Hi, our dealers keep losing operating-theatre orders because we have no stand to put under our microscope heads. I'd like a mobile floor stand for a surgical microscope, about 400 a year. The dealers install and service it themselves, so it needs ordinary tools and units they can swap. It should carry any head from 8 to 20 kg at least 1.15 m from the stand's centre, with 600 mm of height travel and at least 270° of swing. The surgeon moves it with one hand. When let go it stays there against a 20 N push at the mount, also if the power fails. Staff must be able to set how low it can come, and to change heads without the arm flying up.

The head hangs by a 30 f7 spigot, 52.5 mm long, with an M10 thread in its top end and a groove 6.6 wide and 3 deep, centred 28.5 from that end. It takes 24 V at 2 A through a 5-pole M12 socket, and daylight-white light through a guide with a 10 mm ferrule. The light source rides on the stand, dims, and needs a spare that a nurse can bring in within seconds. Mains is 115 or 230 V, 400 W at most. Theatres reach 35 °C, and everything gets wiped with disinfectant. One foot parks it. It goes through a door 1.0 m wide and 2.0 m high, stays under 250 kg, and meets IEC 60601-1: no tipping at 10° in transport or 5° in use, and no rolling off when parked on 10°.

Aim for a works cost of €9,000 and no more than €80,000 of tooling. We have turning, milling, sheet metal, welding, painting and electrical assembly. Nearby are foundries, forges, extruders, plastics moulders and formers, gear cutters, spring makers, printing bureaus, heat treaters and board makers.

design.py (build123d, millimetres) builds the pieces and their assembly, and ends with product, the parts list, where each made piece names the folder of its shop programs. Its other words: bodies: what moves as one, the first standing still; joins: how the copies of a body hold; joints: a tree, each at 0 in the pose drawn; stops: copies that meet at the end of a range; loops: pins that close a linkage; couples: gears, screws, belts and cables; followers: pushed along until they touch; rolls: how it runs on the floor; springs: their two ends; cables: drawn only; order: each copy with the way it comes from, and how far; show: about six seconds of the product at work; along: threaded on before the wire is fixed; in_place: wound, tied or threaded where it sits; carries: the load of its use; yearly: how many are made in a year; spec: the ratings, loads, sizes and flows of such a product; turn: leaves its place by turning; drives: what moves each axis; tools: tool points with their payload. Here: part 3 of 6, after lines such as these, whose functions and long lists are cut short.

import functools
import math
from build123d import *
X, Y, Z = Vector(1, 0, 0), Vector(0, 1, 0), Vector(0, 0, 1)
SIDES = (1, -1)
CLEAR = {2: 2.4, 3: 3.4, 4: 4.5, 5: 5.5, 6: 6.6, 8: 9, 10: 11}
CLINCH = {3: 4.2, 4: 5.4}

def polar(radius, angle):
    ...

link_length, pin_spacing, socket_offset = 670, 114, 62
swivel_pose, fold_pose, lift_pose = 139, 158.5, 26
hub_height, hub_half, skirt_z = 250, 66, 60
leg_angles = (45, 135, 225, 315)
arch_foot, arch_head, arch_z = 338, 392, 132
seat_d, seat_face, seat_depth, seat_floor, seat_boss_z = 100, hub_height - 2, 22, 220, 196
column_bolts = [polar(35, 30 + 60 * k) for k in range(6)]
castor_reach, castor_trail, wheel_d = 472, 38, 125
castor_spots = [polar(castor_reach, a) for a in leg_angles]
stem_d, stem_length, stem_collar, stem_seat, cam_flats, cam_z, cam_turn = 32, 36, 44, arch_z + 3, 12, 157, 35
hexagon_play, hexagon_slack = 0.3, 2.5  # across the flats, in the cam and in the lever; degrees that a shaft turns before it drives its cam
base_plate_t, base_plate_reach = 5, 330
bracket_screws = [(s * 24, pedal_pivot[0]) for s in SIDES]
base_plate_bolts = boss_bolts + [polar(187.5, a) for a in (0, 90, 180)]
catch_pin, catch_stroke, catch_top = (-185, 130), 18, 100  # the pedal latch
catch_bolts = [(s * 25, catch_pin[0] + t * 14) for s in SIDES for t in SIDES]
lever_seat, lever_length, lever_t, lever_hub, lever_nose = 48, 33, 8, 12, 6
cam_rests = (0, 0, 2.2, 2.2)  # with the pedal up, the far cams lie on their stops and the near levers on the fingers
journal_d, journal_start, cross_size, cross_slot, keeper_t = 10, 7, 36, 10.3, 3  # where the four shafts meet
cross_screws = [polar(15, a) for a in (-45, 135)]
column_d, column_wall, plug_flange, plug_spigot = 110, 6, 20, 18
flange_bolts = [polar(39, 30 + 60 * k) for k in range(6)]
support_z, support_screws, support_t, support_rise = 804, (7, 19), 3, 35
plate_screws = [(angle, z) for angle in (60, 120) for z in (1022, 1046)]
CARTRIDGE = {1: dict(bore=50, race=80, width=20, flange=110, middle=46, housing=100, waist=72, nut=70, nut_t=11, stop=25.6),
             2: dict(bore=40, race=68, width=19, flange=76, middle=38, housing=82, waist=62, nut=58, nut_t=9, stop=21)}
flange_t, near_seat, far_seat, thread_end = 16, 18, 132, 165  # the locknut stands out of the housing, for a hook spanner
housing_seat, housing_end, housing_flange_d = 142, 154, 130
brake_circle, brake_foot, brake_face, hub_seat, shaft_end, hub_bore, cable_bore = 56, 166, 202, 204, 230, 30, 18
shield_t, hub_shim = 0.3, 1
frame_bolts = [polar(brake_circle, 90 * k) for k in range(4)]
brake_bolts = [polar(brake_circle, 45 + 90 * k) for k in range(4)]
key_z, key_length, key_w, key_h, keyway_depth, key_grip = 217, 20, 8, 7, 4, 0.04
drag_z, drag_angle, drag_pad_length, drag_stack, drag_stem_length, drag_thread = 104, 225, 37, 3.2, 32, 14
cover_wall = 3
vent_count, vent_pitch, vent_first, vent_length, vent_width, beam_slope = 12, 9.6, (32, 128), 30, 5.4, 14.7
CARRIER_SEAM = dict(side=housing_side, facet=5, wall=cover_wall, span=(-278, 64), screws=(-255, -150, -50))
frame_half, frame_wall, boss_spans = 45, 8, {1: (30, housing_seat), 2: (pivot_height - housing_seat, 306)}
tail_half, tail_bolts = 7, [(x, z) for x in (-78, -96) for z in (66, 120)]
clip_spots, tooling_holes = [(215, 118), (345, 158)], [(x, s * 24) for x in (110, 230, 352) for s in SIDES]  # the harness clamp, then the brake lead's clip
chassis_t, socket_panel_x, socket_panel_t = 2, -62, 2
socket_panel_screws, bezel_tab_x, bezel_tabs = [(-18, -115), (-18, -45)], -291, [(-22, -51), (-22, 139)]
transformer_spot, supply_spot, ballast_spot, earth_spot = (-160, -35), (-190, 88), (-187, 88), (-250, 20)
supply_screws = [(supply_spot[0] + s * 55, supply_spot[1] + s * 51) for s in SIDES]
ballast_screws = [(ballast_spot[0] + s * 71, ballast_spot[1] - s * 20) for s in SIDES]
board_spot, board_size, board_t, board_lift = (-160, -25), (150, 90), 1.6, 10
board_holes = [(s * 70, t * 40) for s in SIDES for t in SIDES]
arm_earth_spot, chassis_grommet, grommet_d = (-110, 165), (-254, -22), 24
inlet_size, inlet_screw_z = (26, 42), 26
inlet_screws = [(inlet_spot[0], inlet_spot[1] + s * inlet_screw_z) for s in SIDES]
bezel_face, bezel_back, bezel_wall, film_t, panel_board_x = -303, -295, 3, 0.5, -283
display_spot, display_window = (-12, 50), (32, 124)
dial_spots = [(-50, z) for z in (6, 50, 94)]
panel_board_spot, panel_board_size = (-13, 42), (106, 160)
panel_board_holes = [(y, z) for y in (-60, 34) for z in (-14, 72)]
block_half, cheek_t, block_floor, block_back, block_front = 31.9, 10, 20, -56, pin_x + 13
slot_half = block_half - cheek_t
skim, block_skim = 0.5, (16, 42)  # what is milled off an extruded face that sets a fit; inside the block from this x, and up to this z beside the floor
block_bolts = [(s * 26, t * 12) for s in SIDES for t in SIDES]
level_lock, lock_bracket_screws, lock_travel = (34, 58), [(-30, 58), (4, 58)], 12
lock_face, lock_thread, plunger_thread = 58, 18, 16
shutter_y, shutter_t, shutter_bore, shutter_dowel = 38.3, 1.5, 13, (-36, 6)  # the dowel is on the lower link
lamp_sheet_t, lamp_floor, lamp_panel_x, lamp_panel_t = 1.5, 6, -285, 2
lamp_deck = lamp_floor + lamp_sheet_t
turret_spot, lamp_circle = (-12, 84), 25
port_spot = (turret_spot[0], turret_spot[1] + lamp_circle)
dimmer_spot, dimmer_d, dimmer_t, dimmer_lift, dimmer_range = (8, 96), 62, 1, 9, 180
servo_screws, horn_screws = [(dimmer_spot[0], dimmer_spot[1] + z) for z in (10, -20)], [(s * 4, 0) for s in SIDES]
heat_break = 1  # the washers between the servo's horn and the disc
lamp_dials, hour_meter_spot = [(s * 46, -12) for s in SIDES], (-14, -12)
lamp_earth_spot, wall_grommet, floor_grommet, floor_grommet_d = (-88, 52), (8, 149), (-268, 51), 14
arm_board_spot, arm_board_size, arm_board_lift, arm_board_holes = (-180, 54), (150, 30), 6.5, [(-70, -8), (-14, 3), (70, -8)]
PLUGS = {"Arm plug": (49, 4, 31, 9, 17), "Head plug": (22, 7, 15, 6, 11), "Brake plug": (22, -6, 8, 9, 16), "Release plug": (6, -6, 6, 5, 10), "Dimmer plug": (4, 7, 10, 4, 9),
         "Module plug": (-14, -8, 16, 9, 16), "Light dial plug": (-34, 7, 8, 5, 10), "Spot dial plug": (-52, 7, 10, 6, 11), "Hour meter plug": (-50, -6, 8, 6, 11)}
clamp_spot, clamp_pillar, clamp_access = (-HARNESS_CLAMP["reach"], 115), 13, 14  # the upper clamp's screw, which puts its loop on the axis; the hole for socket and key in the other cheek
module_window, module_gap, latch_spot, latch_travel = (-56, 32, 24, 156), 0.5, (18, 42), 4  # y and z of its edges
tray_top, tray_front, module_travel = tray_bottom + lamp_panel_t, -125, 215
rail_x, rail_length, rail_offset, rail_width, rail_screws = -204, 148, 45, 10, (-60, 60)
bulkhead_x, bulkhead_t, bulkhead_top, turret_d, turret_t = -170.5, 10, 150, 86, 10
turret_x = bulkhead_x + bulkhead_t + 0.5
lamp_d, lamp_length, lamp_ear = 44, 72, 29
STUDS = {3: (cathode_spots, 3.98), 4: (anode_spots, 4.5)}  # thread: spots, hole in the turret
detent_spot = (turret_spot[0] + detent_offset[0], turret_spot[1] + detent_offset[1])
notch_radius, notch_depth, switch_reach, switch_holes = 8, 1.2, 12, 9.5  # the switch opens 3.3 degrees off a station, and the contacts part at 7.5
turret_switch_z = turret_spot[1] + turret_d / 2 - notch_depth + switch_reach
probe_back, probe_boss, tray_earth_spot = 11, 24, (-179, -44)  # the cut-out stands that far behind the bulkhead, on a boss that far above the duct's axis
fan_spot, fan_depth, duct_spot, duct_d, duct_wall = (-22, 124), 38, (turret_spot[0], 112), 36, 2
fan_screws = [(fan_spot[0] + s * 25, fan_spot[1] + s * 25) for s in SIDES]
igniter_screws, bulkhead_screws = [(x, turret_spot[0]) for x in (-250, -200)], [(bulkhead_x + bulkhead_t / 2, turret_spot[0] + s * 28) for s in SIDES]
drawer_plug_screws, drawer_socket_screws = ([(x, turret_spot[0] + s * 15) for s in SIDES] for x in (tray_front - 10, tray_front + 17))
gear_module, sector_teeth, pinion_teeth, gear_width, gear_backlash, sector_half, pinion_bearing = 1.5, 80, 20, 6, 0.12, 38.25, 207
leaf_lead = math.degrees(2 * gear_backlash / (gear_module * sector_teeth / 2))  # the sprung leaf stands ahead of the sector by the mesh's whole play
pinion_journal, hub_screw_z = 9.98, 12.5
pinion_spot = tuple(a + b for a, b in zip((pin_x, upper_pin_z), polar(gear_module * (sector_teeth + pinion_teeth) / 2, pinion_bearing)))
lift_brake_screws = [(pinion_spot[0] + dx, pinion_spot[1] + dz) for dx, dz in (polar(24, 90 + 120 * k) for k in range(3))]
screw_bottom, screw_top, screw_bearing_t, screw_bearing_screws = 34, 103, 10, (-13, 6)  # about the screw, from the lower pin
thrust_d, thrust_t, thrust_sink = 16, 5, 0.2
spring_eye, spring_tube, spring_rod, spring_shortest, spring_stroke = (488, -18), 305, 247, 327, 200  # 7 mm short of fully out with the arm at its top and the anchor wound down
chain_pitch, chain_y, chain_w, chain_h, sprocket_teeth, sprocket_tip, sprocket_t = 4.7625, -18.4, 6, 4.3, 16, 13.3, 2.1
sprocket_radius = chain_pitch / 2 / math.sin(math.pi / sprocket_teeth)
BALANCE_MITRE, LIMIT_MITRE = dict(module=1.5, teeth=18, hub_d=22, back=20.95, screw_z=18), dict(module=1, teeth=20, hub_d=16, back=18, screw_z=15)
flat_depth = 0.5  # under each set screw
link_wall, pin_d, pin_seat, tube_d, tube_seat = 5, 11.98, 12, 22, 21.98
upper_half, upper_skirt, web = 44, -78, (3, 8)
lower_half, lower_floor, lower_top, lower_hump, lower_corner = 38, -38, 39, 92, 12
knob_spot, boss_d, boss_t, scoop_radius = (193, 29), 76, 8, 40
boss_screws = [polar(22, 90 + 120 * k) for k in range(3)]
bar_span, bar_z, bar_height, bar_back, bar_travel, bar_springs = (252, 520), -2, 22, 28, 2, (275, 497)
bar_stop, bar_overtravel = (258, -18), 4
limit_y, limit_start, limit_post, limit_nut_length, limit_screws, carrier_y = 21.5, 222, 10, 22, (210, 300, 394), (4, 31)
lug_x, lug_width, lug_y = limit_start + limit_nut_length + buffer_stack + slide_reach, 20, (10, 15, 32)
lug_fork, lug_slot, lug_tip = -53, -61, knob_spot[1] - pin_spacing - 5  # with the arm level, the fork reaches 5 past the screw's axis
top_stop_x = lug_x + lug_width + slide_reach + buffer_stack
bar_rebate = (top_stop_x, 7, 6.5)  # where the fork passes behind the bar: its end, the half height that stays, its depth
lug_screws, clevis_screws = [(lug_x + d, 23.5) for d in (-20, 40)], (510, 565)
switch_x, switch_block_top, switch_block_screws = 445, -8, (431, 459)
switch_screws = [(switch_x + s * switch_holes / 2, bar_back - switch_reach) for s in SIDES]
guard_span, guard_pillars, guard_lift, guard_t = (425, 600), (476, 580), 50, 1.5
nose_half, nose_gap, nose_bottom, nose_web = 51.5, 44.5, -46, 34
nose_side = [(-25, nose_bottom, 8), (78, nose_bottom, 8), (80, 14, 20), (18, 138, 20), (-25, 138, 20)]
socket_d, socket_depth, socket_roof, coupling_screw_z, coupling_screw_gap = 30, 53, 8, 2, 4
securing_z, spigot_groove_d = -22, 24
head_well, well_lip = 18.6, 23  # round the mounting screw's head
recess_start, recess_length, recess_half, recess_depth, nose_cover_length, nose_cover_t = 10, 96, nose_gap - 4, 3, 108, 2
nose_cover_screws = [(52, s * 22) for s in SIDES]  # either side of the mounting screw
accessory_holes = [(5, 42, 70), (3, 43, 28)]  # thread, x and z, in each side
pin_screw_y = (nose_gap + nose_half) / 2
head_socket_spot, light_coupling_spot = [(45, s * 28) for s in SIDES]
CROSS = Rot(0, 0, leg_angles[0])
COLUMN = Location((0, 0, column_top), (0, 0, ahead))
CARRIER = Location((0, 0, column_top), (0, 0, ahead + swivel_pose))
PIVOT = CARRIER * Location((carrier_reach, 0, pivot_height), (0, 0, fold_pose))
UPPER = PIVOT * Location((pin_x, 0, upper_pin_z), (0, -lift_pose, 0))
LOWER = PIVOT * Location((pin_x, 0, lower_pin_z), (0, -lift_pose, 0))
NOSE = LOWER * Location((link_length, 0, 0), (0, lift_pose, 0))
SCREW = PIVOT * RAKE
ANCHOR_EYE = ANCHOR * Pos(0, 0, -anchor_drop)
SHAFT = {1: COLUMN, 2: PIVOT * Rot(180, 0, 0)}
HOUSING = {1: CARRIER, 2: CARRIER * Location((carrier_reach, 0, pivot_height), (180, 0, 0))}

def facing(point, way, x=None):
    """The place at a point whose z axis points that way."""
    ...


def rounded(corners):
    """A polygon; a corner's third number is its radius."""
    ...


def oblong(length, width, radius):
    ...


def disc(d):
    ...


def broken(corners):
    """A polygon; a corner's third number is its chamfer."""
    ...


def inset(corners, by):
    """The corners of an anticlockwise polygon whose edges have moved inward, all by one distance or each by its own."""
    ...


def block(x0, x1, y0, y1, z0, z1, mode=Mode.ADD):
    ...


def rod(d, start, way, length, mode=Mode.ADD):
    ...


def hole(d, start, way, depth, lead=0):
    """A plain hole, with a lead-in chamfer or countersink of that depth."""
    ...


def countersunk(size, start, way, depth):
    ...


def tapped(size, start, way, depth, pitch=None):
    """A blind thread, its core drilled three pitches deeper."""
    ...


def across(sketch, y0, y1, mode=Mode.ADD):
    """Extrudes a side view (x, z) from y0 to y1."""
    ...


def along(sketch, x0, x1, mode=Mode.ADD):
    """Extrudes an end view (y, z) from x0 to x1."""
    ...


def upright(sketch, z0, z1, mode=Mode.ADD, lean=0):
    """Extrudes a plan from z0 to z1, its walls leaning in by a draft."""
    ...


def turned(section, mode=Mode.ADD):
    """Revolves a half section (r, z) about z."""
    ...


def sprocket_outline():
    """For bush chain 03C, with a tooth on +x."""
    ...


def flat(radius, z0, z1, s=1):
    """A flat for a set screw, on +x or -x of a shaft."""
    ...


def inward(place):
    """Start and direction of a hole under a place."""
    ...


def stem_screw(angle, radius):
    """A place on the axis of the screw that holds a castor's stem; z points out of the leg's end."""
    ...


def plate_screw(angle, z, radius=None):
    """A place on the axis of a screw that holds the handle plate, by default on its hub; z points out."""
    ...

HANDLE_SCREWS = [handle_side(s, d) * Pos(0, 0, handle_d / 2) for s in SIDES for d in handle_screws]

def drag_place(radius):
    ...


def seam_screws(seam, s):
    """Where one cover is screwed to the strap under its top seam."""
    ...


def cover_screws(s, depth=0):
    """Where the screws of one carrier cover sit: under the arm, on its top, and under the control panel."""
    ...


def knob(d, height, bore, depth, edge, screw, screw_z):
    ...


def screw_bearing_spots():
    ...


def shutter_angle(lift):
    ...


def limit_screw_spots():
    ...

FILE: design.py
def make_clevis():
    x, z = spring_eye
    with BuildPart() as clevis:
        across(rounded([(x - 12, z - 12, 10), (x + 12, z - 12, 10), (clevis_screws[1] + 9, z - 2, 4), (clevis_screws[1] + 9, web[0]), (x - 12, web[0])]), -13, 13)
        block(x - 12, x + 11, -5.2, 5.2, z - 12, web[0], Mode.SUBTRACT)
        hole(7.97, (x, 13, z), -Y, 26, 0.4)
        for x in clevis_screws:
            tapped(8, (x, 0, web[0]), -Z, 18)
    return clevis.part


def make_stop_lug():
    """Its fork straddles the limit screw, so that at every height it meets the washers of nut and post across the screw's axis."""
    x0, x1, (inner, neck, outer) = lug_x, lug_x + lug_width, lug_y
    with BuildPart() as lug:
        across(rounded([(x0, lug_tip), (x1, lug_tip), (x1, -34, 8), (x1 + 30, -16, 3), (x1 + 30, web[0]), (x0 - 30, web[0]), (x0 - 30, -16, 3), (x0, -34, 8)]), inner, outer)
        block(x0 - 30, x1 + 30, inner, neck, lug_fork, web[0], Mode.SUBTRACT)
        block(x0, x1, limit_y - 5.5, limit_y + 5.5, lug_tip, lug_slot, Mode.SUBTRACT)
        for x, y in lug_screws:
            tapped(6, (x, y, web[0]), -Z, 13)
    return lug.part


def make_limit_carrier():
    """Bears the limit screw between two posts; the outer post ends the arm's rise."""
    x0, end, floor, z = limit_start, top_stop_x + 2 * limit_post, lower_floor + link_wall, knob_spot[1]
    with BuildPart() as carrier:
        across(rounded([(x0 - 26, floor), (end, floor), (end, z + 12, 4), (top_stop_x, z + 12), (top_stop_x, -14, 7), (x0, -14, 7), (x0, z + 10), (x0 - limit_post, z + 10),
                        (x0 - limit_post, 14, 7), (x0 - 26, -14, 4)]), *carrier_y)
        block(x0 - 26, end, bar_back - bar_travel - bar_overtravel, carrier_y[1], floor, 14, Mode.SUBTRACT)
        hole(6.03, (x0 - limit_post, limit_y, z), X, limit_post)
        hole(12, (end, limit_y, z), -X, end - top_stop_x)
        hole(3.98, (top_stop_x + limit_post + 2, carrier_y[0], z), Y, carrier_y[1] - carrier_y[0])
        for x, y in limit_screw_spots():
            tapped(5, (x, y, floor), Z, 11)
    return carrier.part


def make_limit_screw():  # M10
    length, screw = top_stop_x - limit_start - 0.1, knob_spot[0] + LIMIT_MITRE["screw_z"] - limit_start
    with BuildPart() as part:
        turned(broken([(0, -20.5), (2.99, -20.5, 0.5), (2.99, 0), (5, 0, 0.9), (5, length, 0.9), (2.99, length), (2.99, length + limit_post - 1, 0.5), (0, length + limit_post - 1)]))
        flat(2.99, screw - 3.5, screw + 3.5)
    return part.part


def make_limit_nut():
    with BuildPart() as nut:
        upright(oblong(2 * (lower_half - link_wall - limit_y - 0.2), 20, 1), 0, limit_nut_length)
        hole(10, (0, 0, limit_nut_length), -Z, limit_nut_length)
    return nut.part


def make_knob_boss():
    with BuildPart() as boss:
        turned(broken([(4.015, -16, 0.3), (5.98, -16, 0.5), (5.98, 0), (boss_d / 2, 0, 0.5), (boss_d / 2, boss_t, 1), (4.015, boss_t, 0.3)]))
        for x, y in boss_screws:
            countersunk(4, (x, y, boss_t), -Z, boss_t)
    return boss.part


knob_flats = ((1, 48.5, 56), (-1, 3, 15))


def make_knob_shaft():
    groove = lower_half - 16.15
    with BuildPart() as shaft:
        turned(broken([(0, 3.5), (3.99, 3.5, 0.5), (3.99, groove - 0.95), (3.5, groove - 0.95), (3.5, groove), (3.99, groove), (3.99, 59, 0.5), (0, 59)]))
        for s, z0, z1 in knob_flats:
            flat(3.99, z0, z1, s)
    return shaft.part


def make_balance_knob():
    return knob(60, 42, 8.05, 14, 5, 5, 6)


def make_limit_knob():
    return knob(78, 18, 8.05, 14, 4, 5, 6)

def make_release_bar():
    """Drawn about its own middle, with the face that is pressed toward +z."""
    length, flange = bar_span[1] - bar_span[0], lower_half - link_wall - bar_back
    with BuildPart() as bar:
        with BuildSketch():
            RectangleRounded(length + 8, bar_height + 6, 4)
        extrude(amount=flange)
        with BuildSketch():
            RectangleRounded(length - 0.6, bar_height - 0.6, 4.2)
        extrude(amount=flange + link_wall + 2.5)
        end, rib, depth = bar_rebate
        for s in SIDES:
            upright(Pos(end - sum(bar_span) / 2 - length / 2, s * (rib + 10)) * oblong(length, 20, 4.2), 0, depth, Mode.SUBTRACT)
        for x in bar_springs:
            rod(11, (x - sum(bar_span) / 2, 0, 0), -Z, 4)
    return bar.part


def make_bar_spring():
    with BuildPart() as spring:
        turned(rounded([(6.1, 0), (7, 0), (7, 2 * bar_back), (6.1, 2 * bar_back)]))
    return spring.part


def make_switch_block():
    floor, half = lower_floor + link_wall, bar_back - bar_travel
    with BuildPart() as base:
        upright(Pos(switch_x, 0) * oblong(42, 2 * half, 3), floor, switch_block_top)
        for x in switch_block_screws:
            tapped(5, (x, 0, floor), Z, 11)
        for s in SIDES:
            for x, y in switch_screws:
                tapped(2, (x, s * y, switch_block_top), -Z, 7)
    return base.part


def make_cable_guard():
    """Roofs the switches and the outer bar spring, so that the slack loops of head cable and light guide never reach them."""
    with BuildPart() as guard:
        upright(Pos(sum(guard_span) / 2, 0) * oblong(guard_span[1] - guard_span[0], 2 * (lower_half - link_wall - 1), 6), 0, guard_t)
        for x in guard_pillars:
            hole(CLEAR[4], (x, 0, 0), Z, guard_t)
    return guard.part


def nose_slope():
    """A place on the nose's sloping front, just above the socket; x runs up the slope."""
    (x0, z0, _), (x1, z1, _) = nose_side[2:4]
    run = Vector(x1 - x0, 0, z1 - z0).normalized()
    return facing(Vector(x0, 0, z0) + run * recess_start, (run.Z, 0, -run.X), run)


def nose_profile():
    """The nose as its sides are cut: cheeks and socket boss, still solid."""
    with BuildPart(mode=Mode.PRIVATE) as nose:
        across(rounded(nose_side), -nose_half, nose_half)
        across(rounded([(60, nose_bottom), (92, nose_bottom), (92, 15, 3), (79.5, 15, 9), (72, 30), (60, 30)]), -26, 26)
    return nose.part


def make_nose():
    with BuildPart() as nose:
        add(nose_profile())
        block(-30, nose_web, -nose_gap, nose_gap, nose_bottom, 150, Mode.SUBTRACT)
        along(Pos(0, 88 + 50) * oblong(2 * nose_gap, 100, 10.5), 0, 60, Mode.SUBTRACT)
        extrude(nose_slope() * rounded([(0, -recess_half, 7), (recess_length, -recess_half), (recess_length, recess_half), (0, recess_half, 7)]), recess_depth, both=True, mode=Mode.SUBTRACT)
        for s in SIDES:
            upright(rounded([(82, s * 26), (92, s * 16), (96, s * 16), (96, s * 30), (82, s * 30)]), nose_bottom, 20, Mode.SUBTRACT)
            along(rounded([(s * 18, -34, 9.2), (s * 39, -34, 9.2), (s * 39, 50, 9.2), (s * 18, 50, 9.2)]), nose_web, 55, Mode.SUBTRACT)
            for z in (coupling_screw_z, securing_z):
                hole(6, (socket_offset, s * nose_half, z), -s * Y, nose_half - 10)
                hole(CLEAR[6], (socket_offset, s * nose_half, z), -s * Y, 22)
            for size, x, z in accessory_holes:
                tapped(size, (x, s * nose_half, z), -s * Y, 6)
        for z in (0, pin_spacing):
            hole(pin_seat, (0, nose_half, z), -Y, 2 * nose_half, 0.5)
            hole(3, (nose_side[0][0], pin_screw_y, z), X, -nose_side[0][0])
            hole(CLEAR[3], (nose_side[0][0], pin_screw_y, z), X, 11)
        for x, y in nose_cover_screws:
            tapped(3, *inward(nose_slope() * Pos(x, y, -recess_depth)), 8)
        for spot, d in ((head_socket_spot, 12), (light_coupling_spot, 14)):
            hole(d, (*spot, nose_bottom), Z, 16)
        hole(socket_d, (socket_offset, 0, nose_bottom), Z, socket_depth, 1)
        hole(12.1, (socket_offset, 0, nose_bottom + socket_depth), Z, socket_roof)
        hole(head_well, (socket_offset, 0, nose_bottom + socket_depth + socket_roof), Z, 70)
        block(socket_offset, 80, -head_well / 2, head_well / 2, well_lip, 70, Mode.SUBTRACT)
    return nose.part


def make_nose_cover():
    """Lies close over the mounting screw's head, which so can't work out."""
    with BuildPart() as cover:
        upright(rounded(inset([(0, -recess_half, 7), (nose_cover_length, -recess_half, 2), (nose_cover_length, recess_half, 2), (0, recess_half, 7)], 0.4)), 0, nose_cover_t)
        for spot in nose_cover_screws:
            hole(CLEAR[3], (*spot, 0), Z, nose_cover_t)
    return cover.part


# Standard parts

HEADS = {"ISO4762": {2: (3.8, 2), 3: (5.5, 3), 4: (7, 4), 5: (8.5, 5), 6: (10, 6), 8: (13, 8), 10: (16, 10)},
         "ISO7380": {3: (5.7, 1.65), 4: (7.6, 2.2), 5: (9.5, 2.75), 6: (10.5, 3.3)}, "TAPPING": {2.9: (5.5, 2.41), 3.5: (6.6, 2.9)}}


def hexagon(flats, z0, z1, mode=Mode.ADD):
    upright(rounded([polar(flats / math.sqrt(3), 60 * k) for k in range(6)]), z0, z1, mode)


@functools.cache
def ring(bore, outside, height):
    with BuildPart() as part:
        turned(rounded([(bore / 2, 0), (outside / 2, 0), (outside / 2, height), (bore / 2, height)]))
    return part.part


@functools.cache
def standard(name):
    """A screw or dowel, by its name."""
    kind, size = name.split()
    d, length = (float(n) for n in size.strip("M").split("x"))
    r, (head_d, head_h) = d / 2, HEADS.get(kind, {}).get(d, (2.24 * d, 0))
    shank = [(0, -length), (r, -length, min(0.12 * d, 0.6))]
    with BuildPart() as part:
        if kind == "ISO2338":
            turned(broken([(0, 0), (r, 0, d / 10), (r, length, d / 10), (0, length)]))
        elif kind == "ISO4026":
            turned(broken(shank + [(r, 0), (0, 0)]))
        elif kind == "ISO10642":
            turned(broken(shank + [(r, r - head_d / 2), (head_d / 2, 0), (0, 0)]))
        elif kind == "ISO4762":
            turned(broken(shank + [(r, 0), (head_d / 2, 0), (head_d / 2, head_h, d / 10), (0, head_h)]))
        else:
            turned(broken(shank + [(r, 0), (0, 0)]))
            turned(rounded([(0, 0), (head_d / 2, 0), (head_d / 2, head_h, 0.8 * head_h), (0, head_h)]))
        if kind != "ISO2338":
            hexagon(d * (0.8 if kind == "ISO4762" else 0.55), head_h - 0.4 * d, head_h, Mode.SUBTRACT)
    return part.part


@functools.cache
def nut(size, flats, height):
    with BuildPart() as part:
        hexagon(flats, 0, height)
        hole(size, (0, 0, 0), Z, height)
    return part.part


def earth_lug():
    with BuildPart() as part:
        add(ring(6.4, 12, 0.8))
        block(-2.5, 2.5, 5, 12, 0, 0.8)
        rod(5, (0, 10, 2.6), Y, 9)
    return part.part


@functools.cache
def e_clip(groove, t):
    with BuildPart() as clip:
        add(ring(groove, 2 * groove, t))
        block(0, groove, -0.42 * groove, 0.42 * groove, 0, t, Mode.SUBTRACT)
    return clip.part


@functools.cache
def pillar(length, size=4, flats=7, stud=5, depth=10):
    """A hexagon standoff with a stud below and a thread above."""
    with BuildPart() as part:
        hexagon(flats, 0, length)
        rod(size, (0, 0, 0), -Z, stud)
        hole(size, (0, 0, length), -Z, depth)
    return part.part


@functools.cache
def spun(*section):
    with BuildPart() as part:
        turned(broken(list(section)))
    return part.part


# Bought units

def bearing_ring(n, outer):
    """Cone or cup of a tapered roller bearing, the cone's back on z = 0."""
    c = CARTRIDGE[n]
    small, large = c["bore"] / 2 + 6, c["race"] / 2 - 5
    if outer:
        return spun((large + 0.02, 0), (c["race"] / 2, 0, 0.5), (c["race"] / 2, c["width"], 0.5), (small + 0.02, c["width"]))
    return spun((c["bore"] / 2, 0, 0.5), (large, 0), (small, c["width"]), (c["bore"] / 2, c["width"], 0.5))


def grease_shield(n):
    bore, cup = CARTRIDGE[n]["bore"] / 2 + 0.05, CARTRIDGE[n]["race"] / 2 - 5
    under = [(bore, 0), (cup - 3, 0), (cup - 1, 0.2), (cup + 3, 0.2)]
    return spun(*under, *((r, z + shield_t) for r, z in under[::-1]))


def locknut(n):
    c = CARTRIDGE[n]
    with BuildPart() as part:
        turned(broken([(c["bore"] / 2, 0), (c["nut"] / 2, 0, 4), (c["nut"] / 2, c["nut_t"]), (c["bore"] / 2, c["nut_t"])]))
        with Locations((0, 0, c["nut_t"] / 2)), PolarLocations(c["nut"] / 2, 4):
            Box(5, 6, c["nut_t"], mode=Mode.SUBTRACT)
    return part.part


@functools.cache
def swivel_brake(armature):
    with BuildPart() as part:
        if armature:
            turned(broken([(21.5, brake_face), (50, brake_face), (50, brake_face + 8, 1), (25, brake_face + 8), (25, shaft_end, 1), (hub_bore / 2, shaft_end), (hub_bore / 2, hub_seat), (21.5, hub_seat)]))
            block(0, hub_bore / 2 + 3.3, -key_w / 2 - 0.01, key_w / 2 + 0.01, hub_seat, shaft_end, Mode.SUBTRACT)
            hole(6, (25, 0, key_z + 3), -X, 8)
        else:
            turned(broken([(21, brake_foot), (62.5, brake_foot), (62.5, brake_foot + 5), (50, brake_foot + 5), (50, brake_face, 0.5), (21, brake_face)]))
            for x, y in brake_bolts:
                hole(6.5, (x, y, brake_foot), Z, 5)
    return part.part


@functools.cache
def parallel_key():
    with BuildPart() as key:
        with BuildSketch(Plane.YZ.offset(hub_bore / 2 - keyway_depth)):
            with Locations((0, key_z)):
                SlotOverall(key_length, key_w, rotation=90)
        extrude(amount=key_h)
    return key.part


def lift_brake(armature):
    """Drawn about the pinion's axis from the middle of the pivot block."""
    with BuildPart() as part:
        if armature:
            turned(broken([(5.01, 0), (31.5, 0), (31.5, 6, 0.5), (11, 6), (11, 19, 0.5), (5.01, 19, 0.5)]))
            for way in (X, Y):
                hole(5, way * 11 + Z * hub_screw_z, -way, 8)
        else:
            turned(broken([(7, -slot_half - 1.5), (9.45, -slot_half - 1.5, 0.3), (9.45, -slot_half), (31.5, -slot_half), (31.5, 0, 0.5), (7, 0)]))
            for x, z in lift_brake_screws:
                hole(4, (x - pinion_spot[0], z - pinion_spot[1], -slot_half), Z, 12)
    return part.part


def cam_body(play, turn=0):
    """A castor's cam with its stop lug, or the room in which they turn."""
    with BuildPart(mode=Mode.PRIVATE) as cam:
        rod(18 + 2 * play, (0, 0, -12 - play), Z, 24 + 2 * play)
        upright(rounded([(0, 0), polar(20, 240), polar(20, 260 + turn)]) & disc(24 + 2 * play), -4 - play, 4 + play)
    return cam.part


@functools.cache
def castor(piece):
    """Stem, cam, swivel body or wheels of a twin-wheel castor that stands on z = 0; the cam is drawn about its own axis."""
    axle = Vector(castor_trail, 0, wheel_d / 2)
    with BuildPart() as part:
        if piece == "stem":
            r, top = stem_d / 2 - 0.02, stem_seat + stem_length
            turned(broken([(0, 84), (13, 84), (13, 90), (10, 90), (10, arch_z - 5), (stem_collar / 2, arch_z - 5), (stem_collar / 2, stem_seat), (r, stem_seat), (r, top, 1), (0, top)]))
            add(Plane.XZ.shift_origin((0, 0, cam_z)) * cam_body(0.04, cam_turn), mode=Mode.SUBTRACT)
            hole(cam_flats + 3, (0, -r, cam_z), Y, 2 * r)
        elif piece == "cam":
            add(cam_body(0))
            with BuildSketch():
                RegularPolygon((cam_flats + hexagon_play) / 2, 6, major_radius=False, rotation=30)
            extrude(amount=12, both=True, mode=Mode.SUBTRACT)
        elif piece == "body":
            across(rounded([(-19, arch_z - 5, 4), (-19, 50, 30), (castor_trail, 14, 45), (castor_trail + 58, 50, 40), (castor_trail + 46, 118, 45), (19, arch_z - 5)]), -19, 19)
            turned(rounded([(0, 83.95), (13.05, 83.95), (13.05, 90.05), (10.03, 90.05), (10.03, arch_z), (0, arch_z)]), Mode.SUBTRACT)
            hole(12.06, axle - 20 * Y, Y, 40)
        else:
            half = [(6, 19.2), (20, 19.2), (24, 20.5), (wheel_d / 2, 20.5, 3), (wheel_d / 2, 42, 6), (50, 42), (48, 39), (22, 41), (0, 42)]
            revolve(Plane(axle, x_dir=X, z_dir=Z) * rounded([(r, -y, *c) for r, y, *c in half[::-1]] + half), Axis(axle, Y))
    return part.part


def pedal_latch(plunger):
    """One push leaves its plunger down, the next lets it up; the pedal's second pin runs in the plunger's eye."""
    (y, z), guide = catch_pin, skirt_z + catch_stroke
    with BuildPart() as part:
        if plunger:
            turned(rounded([(0, guide), (12, guide), (12, guide + 4), (8, guide + 4), (8, z - 8), (0, z - 8)]))
            along(Pos(-3.5, z) * oblong(30, 22, 8), -8, 8)
            with BuildSketch(Plane.YZ), Locations((-3.5, z)):
                SlotCenterToCenter(9, 10.1)
            extrude(amount=8, both=True, mode=Mode.SUBTRACT)
        else:
            turned(broken([(12.05, skirt_z), (16, skirt_z), (16, catch_top, 1), (8.03, catch_top), (8.03, guide + 4), (12.05, guide + 4)]))
            upright(oblong(66, 42, 6) - disc(24.1), skirt_z, skirt_z + 5)
            for u, v in catch_bolts:
                hole(CLEAR[5], (u, v - y, skirt_z), Z, 5)
    return part.part


def index_plunger(pin):
    """Drawn pulled out, from the outer face of its bracket."""
    if pin:
        return spun((0, -plunger_thread - 1.5), (4, -plunger_thread - 1.5, 1.5), (4, 1), (5.9, 1), (5.9, 5), (4, 5), (4, 15 + lock_travel), (18, 15 + lock_travel, 1), (19, 44, 3), (0, 46))
    with BuildPart() as body:
        turned(broken([(4.02, -plunger_thread), (8, -plunger_thread, 1), (8, 0), (9, 0), (9, 15), (4.02, 15), (4.02, 5), (6, 5), (6, 1 - lock_travel), (4.02, 1 - lock_travel)]))
        for s in SIDES:
            block(-10, 10, s * 8, s * 10, 7, 15, Mode.SUBTRACT)
    return body.part


def gas_spring(piston_rod):
    """Each part is drawn from the eye that is screwed onto it."""
    stud = [(0, 10), (4, 10, 0.6), (4, 20)]
    if piston_rod:
        return spun(*stud, (7, 20, 1), (7, spring_rod - 10), (11, spring_rod - 10), (11, spring_rod), (0, spring_rod))
    return spun(*stud, (14, 20, 3), (14, spring_tube, 1), (7.03, spring_tube), (7.03, spring_tube - 15), (11.1, spring_tube - 15), (11.1, spring_shortest - spring_rod), (0, spring_shortest - spring_rod))


@functools.cache
def screw_on_eye():
    with BuildPart() as eye:
        across(disc(18), -5, 5)
        block(-7, 7, -5, 5, 0, 20)
        hole(8.05, (0, -5, 0), Y, 10)
        hole(8, (0, 0, 20), -Z, 12)
    return eye.part


@functools.cache
def mitre_gear(bore, module, teeth, hub_d, back, screw_z):
    """A stock gear, drawn from the apex of its pitch cone with a tooth toward +x."""
    pitch, lean, toe = module * teeth / 2, module / math.sqrt(2), 0.74
    flank = [(-1.5, 0.86), (-0.5, 0.84), (0, 0.72), (0.5, 0.54), (1, 0.28)]  # height over the pitch cone and half thickness, in modules
    heel = [Vector(pitch + h * lean, s * w * module, pitch - h * lean) for s in SIDES for h, w in flank[::s]]
    root = Vector(pitch - 1.25 * lean, pitch + 1.25 * lean)
    with BuildPart() as gear:
        turned(broken([(bore / 2, toe * root.Y), (toe * root.X, toe * root.Y), (root.X, root.Y), (root.X - 0.5, root.Y + 0.5), (hub_d / 2, root.Y + 0.5), (hub_d / 2, back, 0.3), (bore / 2, back)]))
        tooth = Solid.make_loft([Wire.make_polygon([p * k for p in heel]) for k in (0.99, toe + 0.01)], ruled=True)
        with PolarLocations(0, teeth):
            add(tooth)
        if screw_z:
            hole(4, (hub_d / 2, 0, screw_z), -X, hub_d / 2)
    return gear.part


def sprocket():
    with BuildPart() as part:
        upright(sprocket_outline(), -sprocket_t / 2, sprocket_t / 2)
        rod(17, (0, 0, 0), Z, 11)
        hole(4, (8.5, 0, 7), -X, 8.5)
        hole(8, (0, 0, 11), -Z, 20)
    return part.part


def chain():
    with BuildPart() as band:
        for radius, width, mode in ((sprocket_radius + chain_h / 2, chain_w, Mode.ADD), (sprocket_radius - chain_h / 2, chain_w, Mode.SUBTRACT), (sprocket_tip, sprocket_t + 0.3, Mode.SUBTRACT)):
            with BuildSketch(Plane.XZ.offset(-chain_y)):
                SlotCenterPoint(Vector(knob_spot) / 2, knob_spot, 2 * radius)
            extrude(amount=width / 2, both=True, mode=mode)
    return band.part


@functools.cache
def micro_switch(plunger):
    """Drawn between its screws, the plunger toward +y."""
    dome, middle = switch_reach - 1.2, 3.25
    with BuildPart() as part:
        if plunger:
            rod(2.4, (0, dome, middle), -Y, dome - 4)
            with Locations(facing((0, dome, middle), Y)):
                Sphere(1.2)
            rod(4, (0, 4, middle), Y, 1.5)
        else:
            block(-10, 10, -3, 7, 0, 2 * middle)
            hole(2.5, (0, 7, middle), -Y, 3)
            hole(4.1, (0, 5.5, middle), -Y, 1.7 + bar_travel)
            for s in SIDES:
                hole(2.3, (s * switch_holes / 2, 0, 0), Z, 2 * middle)
    return part.part


def transformer():
    with BuildPart() as part:
        turned(rounded([(0, 0), (62, 0, 12), (62, 56, 14), (24, 56, 10), (22, 44), (0, 44)]))
        hole(6, (0, 0, 0), Z, 22)
    return part.part


def power_unit(spot, screws, size, flange):
    """A closed supply on a base plate, drawn as seen from the right with its top toward +z."""
    with BuildPart() as part:
        Box(*flange, 1.5, align=(Align.CENTER, Align.CENTER, Align.MIN))
        Box(*size, align=(Align.CENTER, Align.CENTER, Align.MIN))
        for x, y in screws:
            hole(CLEAR[4], (x - spot[0], y - spot[1], 0), Z, 1.5)
    return part.part


def inlet():  # IEC 60320 C14, under the drawer that holds the fuses and sets the voltage
    (width, height), ear = inlet_size, inlet_screw_z + 6
    with BuildPart() as part:
        block(-width / 2, width / 2, -height / 2, height / 2, -42, 0)
        half = [(width / 2 + 1.5, -height / 2 - 1.5, 3), (width / 2 + 1.5, height / 2 + 1.5, 3), (0, ear, 6)]
        upright(rounded(half + [(-x, -y, r) for x, y, r in half]), 0, 3)
        upright(Pos(0, -6) * rounded([(-8.2, -12.2, 1), (3.5, -12.2), (8.2, -7), (8.2, 7), (3.5, 12.2), (-8.2, 12.2, 1)]), 3, -14, Mode.SUBTRACT)
        for x, y in ((-2, -13), (2, -6), (-2, 1)):
            block(x - 2, x + 2, y - 1, y + 1, -14, -1)
        block(-11, 11, 9, 20, 3, 4)
        for s in SIDES:
            hole(CLEAR[3], (0, s * inlet_screw_z, 0), Z, 3)
    return part.part


def snap_in(width, height, depth, panel_t, rocker):
    """A panel unit whose two barbs catch behind the sheet."""
    with BuildPart() as part:
        block(-width / 2, width / 2, -height / 2, height / 2, -depth, 0)
        block(-width / 2 - 2, width / 2 + 2, -height / 2 - 2, height / 2 + 2, 0, 2)
        for s in SIDES:
            across(rounded([(s * width / 2, -panel_t), (s * (width / 2 + 0.7), -panel_t), (s * width / 2, -panel_t - 8)]), -2.5, 2.5)
        if rocker:
            along(rounded([(-9, 2), (9, 2), (9, 7), (0, 3.5), (-9, 3)]), -8, 8)
    return part.part


def blanking_plug():
    with BuildPart() as plug:
        turned(broken([(9.9, -9), (10.9, -9), (10.9, 0), (15, 0), (15, 2.5, 1.2), (0, 2.5), (0, 0), (9.9, 0)]))
        for s in SIDES:
            across(rounded([(s * 10.2, -cover_wall), (s * 11.5, -cover_wall), (s * 10.6, -9), (s * 10.2, -9)]), -2, 2)
    return plug.part


@functools.cache
def grommet(t, *size):
    """Lines a round or an oblong hole in sheet of thickness t."""
    outline = lambda by: disc(size[0] + 2 * by) if len(size) == 1 else oblong(size[0] + 2 * by, size[1] + 2 * by, size[2] + by)
    with BuildPart() as part:
        for by, z0, z1, mode in ((0, 0, t, Mode.ADD), (1, -1, 0, Mode.ADD), (1, t, t + 1, Mode.ADD), (-1, -1, t + 1, Mode.SUBTRACT)):
            upright(outline(by), z0, z1, mode)
    return part.part


@functools.cache
def clinch_nut(size):
    body, height = {3: (6.3, 1.5), 4: (7.9, 2)}[size]
    return spun((size / 2, -0.9), (CLINCH[size] / 2, -0.9), (CLINCH[size] / 2, 0), (body / 2, 0), (body / 2, height), (size / 2, height))


def coin_screw():
    with BuildPart() as screw:
        add(spun((0, -22), (2, -22, 0.5), (2, 0), (9, 0), (9, 4, 1), (0, 4)))
        block(-1.2, 1.2, -9, 9, 2, 4, Mode.SUBTRACT)
    return screw.part


@functools.cache
def round_socket(d, depth, collar):
    return spun((0, -depth), (d / 2, -depth, 0.6), (d / 2, 0), (d / 2 + 2, 0), (d / 2 + 2, collar, 0.8), (d / 2 - 2, collar), (d / 2 - 2, collar - 7), (0, collar - 7))


@functools.cache
def cable_clip(bore, wall, width, reach):
    middle = bore / 2 + wall
    with BuildPart() as clip:
        along(Pos(reach, middle) * disc(2 * middle), -width / 2, width / 2)
        block(-width / 2, width / 2, -5, reach, 0, 1)
        hole(bore, (-width / 2, reach, middle), X, width)
        hole(CLEAR[4], (0, 0, 0), Z, 1)
    return clip.part


def display():
    with BuildPart() as part:
        gap = panel_board_x - bezel_face - bezel_wall
        Box(display_window[0] + 8, display_window[1] + 8, gap - 0.2, align=(Align.CENTER, Align.CENTER, Align.MIN))
        Box(display_window[0] - 2, display_window[1] - 2, gap + bezel_wall - 0.5, align=(Align.CENTER, Align.CENTER, Align.MIN))
    return part.part


@functools.cache
def panel_key():
    with BuildPart() as part:
        block(-6, 6, -6, 6, 0, 4)
        turned(broken([(0, 4), (4.7, 4), (4.7, panel_board_x - bezel_face + 2, 0.8), (0, panel_board_x - bezel_face + 2)]))
    return part.part


def d_shaft(collar, start, end):
    """A 6 mm shaft, 4.5 across its flat."""
    with BuildPart() as shaft:
        add(spun((0, start - 2), (collar, start - 2), (collar, start), (3, start), (3, end, 0.5), (0, end)))
        block(1.5, 3, -3, 3, end - 9, end, Mode.SUBTRACT)
    return shaft.part


@functools.cache
def encoder(shaft):
    if shaft:
        return d_shaft(4, 4, 31)
    with BuildPart() as body:
        block(-6, 6, -6, 6, 0, 6.5)
        turned(rounded([(0, 1.95), (4.05, 1.95), (4.05, 4.05), (3.03, 4.05), (3.03, 7), (0, 7)]), Mode.SUBTRACT)
    return body.part


@functools.cache
def potentiometer(shaft):
    """Drawn from the back of the panel."""
    if shaft:
        return d_shaft(5, -4, 17.5)
    return spun((0, -10), (8.5, -10), (8.5, 0), (3.5, 0), (3.5, 7), (3.03, 7), (3.03, -3.95), (5.05, -3.95), (5.05, -6.05), (0, -6.05))


@functools.cache
def xenon_lamp():
    """Drawn from its back: the air runs between 24 fins, from the window to the open back; its two ears are its terminals, and the cathode's doesn't go over the anode's stud."""
    r = lamp_d / 2
    with BuildPart() as lamp:
        turned(rounded([(r - 1.5, 0), (r, 0), (r, lamp_length), (r - 1.5, lamp_length)]))
        turned(broken([(0, 6), (11, 6, 3), (11, lamp_length), (9, lamp_length), (9, lamp_length - 2), (0, lamp_length - 2)]))
        with Locations((0, 0, (lamp_length + 6) / 2)), PolarLocations(15.5, 24):
            Box(11, 1, lamp_length - 6)
        for s, size in zip(SIDES, STUDS):
            upright(rounded([(-5, s * (r - 1.5)), (5, s * (r - 1.5)), (5, s * (lamp_ear + 5), 4), (-5, s * (lamp_ear + 5), 4)]), 0, 1.5)
            hole(CLEAR[size], (0, s * lamp_ear, 0), Z, 1.5)
    return lamp.part


def lamp_stud(size):
    r, shank = size / 2, STUDS[size][1] / 2 + 0.02
    return spun((0, 0), (2.98, 0), (2.98, 2), (shank, 2), (shank, turret_t - 0.5, 0.2), (r, turret_t - 0.5), (r, 19, 0.3), (0, 19))


def lamp_nut(size):
    r = size / 2
    return spun((r, 0), (r + 1.5, 0), (r + 1.5, 3.9), (6, 3.9), (6, 6.9), (r, 6.9))


def thermal_probe():
    """Drawn from its shoulder; the tip holds the bimetal switch."""
    with BuildPart() as probe:
        turned(broken([(0, -20), (2.3, -20, 1), (2.3, -8), (3, -8, 0.5), (3, 0), (0, 0)]))
        hexagon(10, 0, 6)
    return probe.part


def ball_plunger(ball):
    """Drawn from the face that its ball runs on, the ball in a hole of 3."""
    if not ball:
        return spun((0, -15), (3, -15, 0.5), (3, -0.15, 0.5), (1.8, -0.15), (1.8, -4), (0, -4))
    with BuildPart() as part:
        with Locations((0, 0, -math.sqrt(1.75 ** 2 - 1.5 ** 2))):
            Sphere(1.75)
    return part.part


def slide_latch(bolt):
    """Drawn from the module's face, the bolt toward +x; its bevel lets the module be pushed home."""
    t, tip = lamp_panel_t, module_window[1] - latch_spot[0] + latch_travel - 1
    with BuildPart() as part:
        if bolt:
            across(rounded([(-3, -t - 0.1), (tip, -t - 0.1), (tip, -t - 1.5), (tip - 4, -8), (-3, -8)]), -3, 3)
            block(-2, 2, -2, 2, -3, 1.6)
            turned(broken([(0, 1.6), (6.5, 1.6), (6.5, 6, 1), (0, 6)]))
        else:
            block(-8, 8, -7, 7, -12, 1.5)
            upright(oblong(20, 18, 5), -t - 1.5, -t)
            for s in SIDES:
                along(rounded([(s * 7, 0), (s * 7.7, 0), (s * 7, 1.5)]), -2.5, 2.5)
            block(-3 - latch_travel, 10, -3.05, 3.05, -8.05, -t - 0.05, Mode.SUBTRACT)
            block(-2 - latch_travel, 2, -2.05, 2.05, -3, 1.5, Mode.SUBTRACT)
    return part.part


def drawer_connector(plug):
    """Its earth pole meets first and its interlock poles last; drawn in the lamp box."""
    y, x, top = turret_spot[0], tray_front, tray_top + 9
    with BuildPart() as part:
        if plug:
            block(x - 20, x, y - 20, y + 20, tray_top, top)
            upright(broken([(x, y - 18), (x + 10, y - 18, 1.5), (x + 10, y + 18, 1.5), (x, y + 18)]), tray_top + 1, top - 1.5)
            for spot in drawer_plug_screws:
                hole(3, (*spot, tray_top), Z, 7.5)
        else:
            block(x + 0.5, x + 25, y - 22, y + 22, lamp_deck, top)
            block(x, x + 10, y - 18.2, y + 18.2, tray_top + 0.8, top - 1.3, Mode.SUBTRACT)
            for spot in drawer_socket_screws:
                hole(4, (*spot, lamp_deck), Z, 10)
    return part.part


def servo(horn):
    """Drawn from the wall that it is screwed to, about its shaft, which points to +z."""
    with BuildPart() as part:
        if horn:
            top = dimmer_lift - heat_break
            turned(rounded([(0, 0), (2.5, 0), (2.5, top - 3), (6.2, top - 3), (6.2, top), (0, top)]))
            for spot in horn_screws:
                hole(2, (*spot, top), -Z, 3)
        else:
            block(-6, 6, -17, 7, -26, 0)
            block(-6, 6, -23, 13, -4, 0)
            rod(12, (0, 0, 0), Z, 4)
            hole(5.06, (0, 0, 4), -Z, 4.05)
            for _, z in servo_screws:
                hole(2, (0, z - dimmer_spot[1], 0), -Z, 4)
    return part.part


def plug_block(name):
    """A header with its plug on."""
    *_, length, width, height = PLUGS[name]
    with BuildPart() as part:
        block(-length / 2, length / 2, -width / 2, width / 2, 0, height)
        block(-1.5, 1.5, width / 2, width / 2 + 1, height / 2, height)
    return part.part


def mounting_screw():  # shoulder screw ISO 7379, 12 x 10, M10
    with BuildPart() as screw:
        add(spun((0, -26), (5, -26, 0.6), (5, -10), (5.99, -10), (5.99, 0), (9, 0), (9, 9, 0.8), (0, 9)))
        hexagon(6, 4, 9, Mode.SUBTRACT)
    return screw.part


def light_port():
    with BuildPart() as port:
        with BuildSketch():
            SlotOverall(34, 16, rotation=90)
        extrude(amount=6)
        rod(16, (0, 0, 0), Z, 20)
        hole(6.2, (0, 0, 20), -Z, 20)
        for s in SIDES:
            hole(3, (0, s * 13, 0), Z, 6)
    return port.part


def light_coupling():
    """Drawn from the face that it is screwed into: the arm's guide ends in its narrow bore, face to face with the ferrule of the head's guide, which latches in the wide one."""
    with BuildPart() as coupling:
        turned(broken([(3.1, -16), (5, -16), (5, -12), (7, -12, 0.6), (7, 0), (3.1, 0)]))
        hexagon(17, 0, 4)
        hole(10, (0, 0, 4), -Z, 10, 0.5)
    return coupling.part


def fan():
    with BuildPart() as part:
        upright(oblong(60, 60, 4), 0, fan_depth)
        hole(57, (0, 0, 0), Z, fan_depth)
        rod(26, (0, 0, 1), Z, fan_depth - 3)
        with Locations((0, 0, fan_depth / 2)), PolarLocations(20.5, 7):
            Box(17, 1.2, 26, rotation=(25, 0, 0))
        for y, z in fan_screws:
            hole(4, (y - fan_spot[0], z - fan_spot[1], 0), Z, fan_depth)
    return part.part


def igniter():
    """A potted block with two threads underneath, drawn in the lamp box."""
    (x0, y), (x1, _) = igniter_screws
    with BuildPart() as part:
        block(x0 - 8, x1 + 12, y - 20, y + 20, tray_top, tray_top + 30)
        for spot in igniter_screws:
            hole(3, (*spot, tray_top), Z, 8)
    return part.part


@functools.cache
def thumb_screw():
    with BuildPart() as part:
        turned(broken([(0, -40), (3, -40, 0.6), (3, 0), (6, 0), (6, 3), (9, 3, 0.5), (9, 11, 1), (0, 11)]))
        with Locations((0, 0, 7)), PolarLocations(9.6, 12):
            Cylinder(1.3, 8, mode=Mode.SUBTRACT)
    return part.part


# Where things go

def left(x, y, z):
    return facing((x, y, z), Y, X)


def right(x, y, z):
    return facing((x, y, z), -Y, X)


def side(s, x, half, z):
    return facing((x, s * half, z), s * Y, X)


def front(x, y, z):
    return facing((x, y, z), X, Y)


def rear(x, y, z):
    return facing((x, y, z), -X, -Y)


def below(x, y, z):
    return facing((x, y, z), -Z, X)


def sunk(place):
    """A countersunk head lies just under the face."""
    return place * Pos(0, 0, -0.1)


def outward(radius, z=0):
    """On +x of a turned part, pointing away from its axis."""
    return front(radius, 0, z)


WORLD = Location()
SWIVELS = {1: "stand", 2: "pivot"}
CASTORS = [Location((x, y, 0), (0, 0, 90)) for x, y in castor_spots]
STEMS = [Location((x, y, 0), (0, 0, angle - 90 * s)) for (x, y), angle, s in zip(castor_spots, leg_angles, SIDES * 2)]
CAMS = [place * right(0, 0, cam_z) * Rot(0, 0, rest) for place, rest in zip(STEMS, cam_rests)]
CASTOR_SHAFTS = [facing((0, 0, cam_z), (*polar(1, angle), 0), Z) * Rot(0, 0, -s * (rest + hexagon_slack)) for angle, s, rest in zip(leg_angles, SIDES * 2, cam_rests)]
LEVERS = [place * Location((0, 0, s * (castor_reach - lever_seat)), (0, 0, hexagon_slack)) for place, s in zip(CAMS, SIDES * 2)]
KEEPER = CROSS * Pos(0, 0, cam_z - cross_slot / 2 - keeper_t)
GUARD = LOWER * Pos(0, 0, lower_floor + link_wall + guard_lift)
RACES = {n: (Pos(0, 0, near_seat), below(0, 0, far_seat + c["width"])) for n, c in CARTRIDGE.items()}
PADS = {n: HOUSING[n] * drag_place(c["middle"] / 2) for n, c in CARTRIDGE.items()}
CLAMP_PILLAR = PIVOT * right(clamp_spot[0], slot_half - skim, clamp_spot[1])
HARNESS_CLAMPS = {"carrier": CARRIER * left(clip_spots[0][0], frame_half, clip_spots[0][1]) * Rot(0, 0, 180), "pivot": CLAMP_PILLAR * Location((0, 0, clamp_pillar), (0, 0, -90))}
CABLE_CLIP = CARRIER * left(clip_spots[1][0], frame_half, clip_spots[1][1]) * Rot(0, 0, 180 - beam_slope)
SUPPORTS = [Rot(0, 0, a) * Pos(column_d / 2, 0, support_z) for a in (0, 180)]
PANEL_BOARD = CARRIER * rear(panel_board_x + board_t, *panel_board_spot)

CONTROL_BOARD = CARRIER * left(board_spot[0], tail_half + chassis_t + board_lift, board_spot[1])
PINION = PIVOT * right(pinion_spot[0], 0, pinion_spot[1])
PINION_TURNED = PINION * Rot(0, 0, pinion_bearing - 180 + 180 / pinion_teeth * 19 - (lift_pose + leaf_lead / 2) * sector_teeth / pinion_teeth)
ARM_BOARD = PIVOT * Pos(*arm_board_spot, lamp_deck + arm_board_lift)
PROBE = PIVOT * Pos(bulkhead_x - probe_back, duct_spot[0], duct_spot[1] + probe_boss)
SERVO = PIVOT * rear(block_back, *dimmer_spot)
DIMMER = SERVO * Rot(0, 0, math.degrees(math.atan2(port_spot[1] - dimmer_spot[1], dimmer_spot[0] - port_spot[0])))
RAILS = [PIVOT * Location((rail_x, turret_spot[0] + s * rail_offset, lamp_deck), (0, 0, 90 + 90 * s)) for s in SIDES]
LATCH = PIVOT * rear(lamp_panel_x - lamp_panel_t, *latch_spot) * Rot(0, 0, 180)
DETENT = PIVOT * front(turret_x, *detent_spot)
TURRET_SWITCH = PIVOT * facing((bulkhead_x + bulkhead_t, turret_spot[0], turret_switch_z), X, -Y)
TRAY_EARTH = PIVOT * Pos(*tray_earth_spot, tray_top)
TURRET = PIVOT * facing((turret_x, *turret_spot), X, Z)
TURRET_KNOB = PIVOT * facing((lamp_panel_x - lamp_panel_t - 0.5, *turret_spot), -X, -Y)
BALANCE_GEAR = SCREW * Rot(0, 0, 90)
THRUSTS = SCREW * Pos(0, 0, screw_bottom - thrust_sink - thrust_t), SCREW * below(0, 0, screw_top + thrust_sink + thrust_t)
LIMIT_APEX = Vector(knob_spot[0], limit_y, knob_spot[1])
LIMIT_GEARS = LOWER * facing(LIMIT_APEX, -Y, X) * Rot(0, 0, 99), LOWER * facing(LIMIT_APEX, X, Z)
KNOB_SHAFTS = {s: LOWER * facing((knob_spot[0], 0, knob_spot[1]), s * Y, -Z) * Rot(0, 0, turn) for s, turn in zip(SIDES, (-9, 0))}
KNOBS = {s: place * Pos(0, 0, lower_half + boss_t + 0.2) for s, place in KNOB_SHAFTS.items()}
KNOB_SPROCKET = LOWER * facing((knob_spot[0], chain_y, knob_spot[1]), Y, Z)
PANEL_KNOBS = [CARRIER * rear(bezel_face - 1, *spot) for spot in dial_spots]
LAMP_DIALS = [PIVOT * rear(lamp_panel_x, *spot) * Rot(0, 0, -90) for spot in lamp_dials]
LAMP_KNOBS = [place * Pos(0, 0, 7.5) for place in LAMP_DIALS]
CHASSIS_NUTS = [*(CARRIER * left(x, tail_half + chassis_t, z) for x, z in supply_screws + [earth_spot]), *(CARRIER * right(x, tail_half, z) for x, z in ballast_screws + [arm_earth_spot]),
                *(CARRIER * rear(socket_panel_x - chassis_t, *spot) for spot in socket_panel_screws)]
EARTHS = [("carrier", CARRIER * right(earth_spot[0], tail_half, earth_spot[1])), ("carrier", CARRIER * left(arm_earth_spot[0], tail_half + chassis_t, arm_earth_spot[1])),
          ("pivot", PIVOT * Pos(*lamp_earth_spot, lamp_deck))]
INSERTS = [CARRIER * cover_screws(s, cover_wall)[4] for s in SIDES]
SWITCHES = [LOWER * Location((switch_x, s * switch_screws[0][1], switch_block_top), (0, 0, 90 - 90 * s)) for s in SIDES]
PLUNGER = PIVOT * left(level_lock[0], lock_face, level_lock[1])
SHUTTER = PIVOT * right(lock_bracket_screws[1][0], shutter_y + shutter_t, lock_bracket_screws[1][1]) * Rot(0, 0, shutter_angle(lift_pose))
CLIPS = [frame * side(s, 0, half + 0.15, 0) for frame, half in ((UPPER, upper_half), (LOWER, lower_half)) for s in SIDES]
NOSE_COVER = NOSE * nose_slope() * Pos(0, 0, -recess_depth)
MOUNTING = NOSE * Pos(socket_offset, 0, nose_bottom + socket_depth + socket_roof)
EYES = (UPPER * Pos(spring_eye[0], 0, spring_eye[1])).position, ANCHOR_EYE.position
SPRING = [facing(a, b - a, Plane(PIVOT).y_dir.cross(b - a)) for a, b in (EYES, EYES[::-1])]
THUMB_SCREWS = [NOSE * side(s, socket_offset, nose_half + coupling_screw_gap, coupling_screw_z) for s in SIDES]

# Screws and dowels: name: (standard, [(body, place), ...]). Set screws, and the screws in links and pivot block, go in with thread locker.
FASTENERS = {
    "Base plate screw": ("ISO4762 M8x20", [("stand", below(x, y, skirt_z - base_plate_t)) for x, y in base_plate_bolts]),
    "Bracket screw": ("ISO4762 M6x10", [("stand", below(x, y, skirt_z - base_plate_t)) for x, y in bracket_screws]),
    "Pedal latch screw": ("ISO4762 M5x10", [("stand", Pos(x, y, skirt_z + 5)) for x, y in catch_bolts]),
    "Stem screw": ("ISO4026 M8x20", [("stand", stem_screw(angle, castor_reach + stem_d / 2 - 0.02 + 20)) for angle in leg_angles]),
    "Lever screw": ("ISO4026 M5x8", [(f"castor lock {k}", place * rear(-cam_flats / 2 - 8, 0, 0)) for k, place in enumerate(LEVERS, 1)]),
    "Keeper screw": ("ISO4762 M5x60", [("stand", KEEPER * below(x, y, 0)) for x, y in cross_screws]),
    "Column bolt": ("ISO4762 M10x50", [("stand", below(x, y, seat_boss_z)) for x, y in column_bolts]),
    "Support screw": ("ISO7380 M5x10", [("stand", p * outward(support_t, z)) for p in SUPPORTS for z in support_screws]),
    "Plate screw": ("ISO10642 M6x20", [("stand", sunk(plate_screw(*spot))) for spot in plate_screws]),
    "Handle screw": ("ISO7380 M6x35", [("stand", p) for p in HANDLE_SCREWS]),
    "Flange screw": ("ISO10642 M8x30", [("stand", COLUMN * sunk(Pos(x, y, flange_t))) for x, y in flange_bolts]),
    "Housing screw": ("ISO4762 M6x16", [("carrier", HOUSING[n] * Pos(x, y, housing_end - 6.5)) for n in SWIVELS for x, y in frame_bolts]),
    "Brake screw": ("ISO4762 M6x12", [("carrier", HOUSING[n] * Pos(x, y, brake_foot + 5)) for n in SWIVELS for x, y in brake_bolts]),
    "Hub screw": ("ISO4026 M6x8", [(body, SHAFT[n] * outward(hub_bore / 2 - keyway_depth + key_h + 8, key_z + 3)) for n, body in SWIVELS.items()]),
    "Drag screw": ("ISO4026 M12x12", [("carrier", p * Pos(0, 0, drag_pad_length + drag_stack + 12)) for p in PADS.values()]),
    "Clip screw": ("ISO7380 M4x8", [(body, place * Pos(0, 0, 1)) for body, place in (("carrier", CABLE_CLIP), *HARNESS_CLAMPS.items())]),
    "Chassis screw": ("ISO4762 M6x16", [("carrier", CARRIER * left(x, tail_half + chassis_t, z)) for x, z in tail_bolts]),
    "Transformer screw": ("ISO4762 M6x20", [("carrier", CARRIER * left(transformer_spot[0], tail_half + chassis_t, transformer_spot[1]))]),
    "Supply screw": ("ISO7380 M4x6", [("carrier", CARRIER * right(x, tail_half - 1.5, z)) for x, z in supply_screws]),
    "Ballast screw": ("ISO7380 M4x6", [("carrier", CARRIER * left(x, tail_half + chassis_t + 1.5, z)) for x, z in ballast_screws]),
    "Earth screw": ("ISO7380 M4x6", [(body, place * Pos(0, 0, 0.8)) for body, place in EARTHS]),
    "Board screw": ("ISO7380 M3x8", [("carrier", CONTROL_BOARD * Pos(x, y, board_t)) for x, y in board_holes]),
    "Connector panel screw": ("ISO7380 M4x6", [("carrier", CARRIER * front(socket_panel_x + socket_panel_t, *p)) for p in socket_panel_screws]),
    "Inlet screw": ("ISO7380 M3x8", [("carrier", CARRIER * front(socket_panel_x + socket_panel_t + 3, *p)) for p in inlet_screws]),
    "Bezel screw": ("TAPPING 3.5x9.5", [("carrier", CARRIER * front(bezel_tab_x + chassis_t, *p)) for p in bezel_tabs]),
    "Panel board screw": ("TAPPING 2.9x9.5", [("carrier", CARRIER * front(panel_board_x + board_t, *p)) for p in panel_board_holes]),
    "Cover screw": ("ISO7380 M4x12", [("carrier", CARRIER * p) for s in SIDES for p in cover_screws(s)[:4]]),
    "Rear cover screw": ("ISO7380 M4x8", [("carrier", CARRIER * cover_screws(s)[4]) for s in SIDES]),
    "Carrier strap screw": ("ISO7380 M4x8", [("carrier", CARRIER * p) for s in SIDES for p in seam_screws(CARRIER_SEAM, s)]),
    "Block bolt": ("ISO4762 M8x35", [("pivot", PIVOT * Pos(x, y, block_floor)) for x, y in block_bolts]),
    "Lift brake screw": ("ISO10642 M4x20", [("pivot", PIVOT * sunk(left(x, block_half, z))) for x, z in lift_brake_screws]),
    "Lift hub screw": ("ISO4026 M5x6", [("pinion", PINION_TURNED * Rot(0, 0, a) * outward(pinion_journal / 2 - flat_depth + 6, hub_screw_z)) for a in (0, 90)]),
    "Screw bearing screw": ("ISO10642 M5x16", [("pivot", PIVOT * sunk(side(s, x, block_half, z))) for s in SIDES for x, z in screw_bearing_spots()]),
    "Lock bracket screw": ("ISO4762 M8x35", [("pivot", PIVOT * left(x, lock_face, z)) for x, z in lock_bracket_screws]),
    "Shutter dowel": ("ISO2338 4x8", [("lower link", LOWER * left(shutter_dowel[0], lower_half - link_wall + 0.1, shutter_dowel[1]))]),
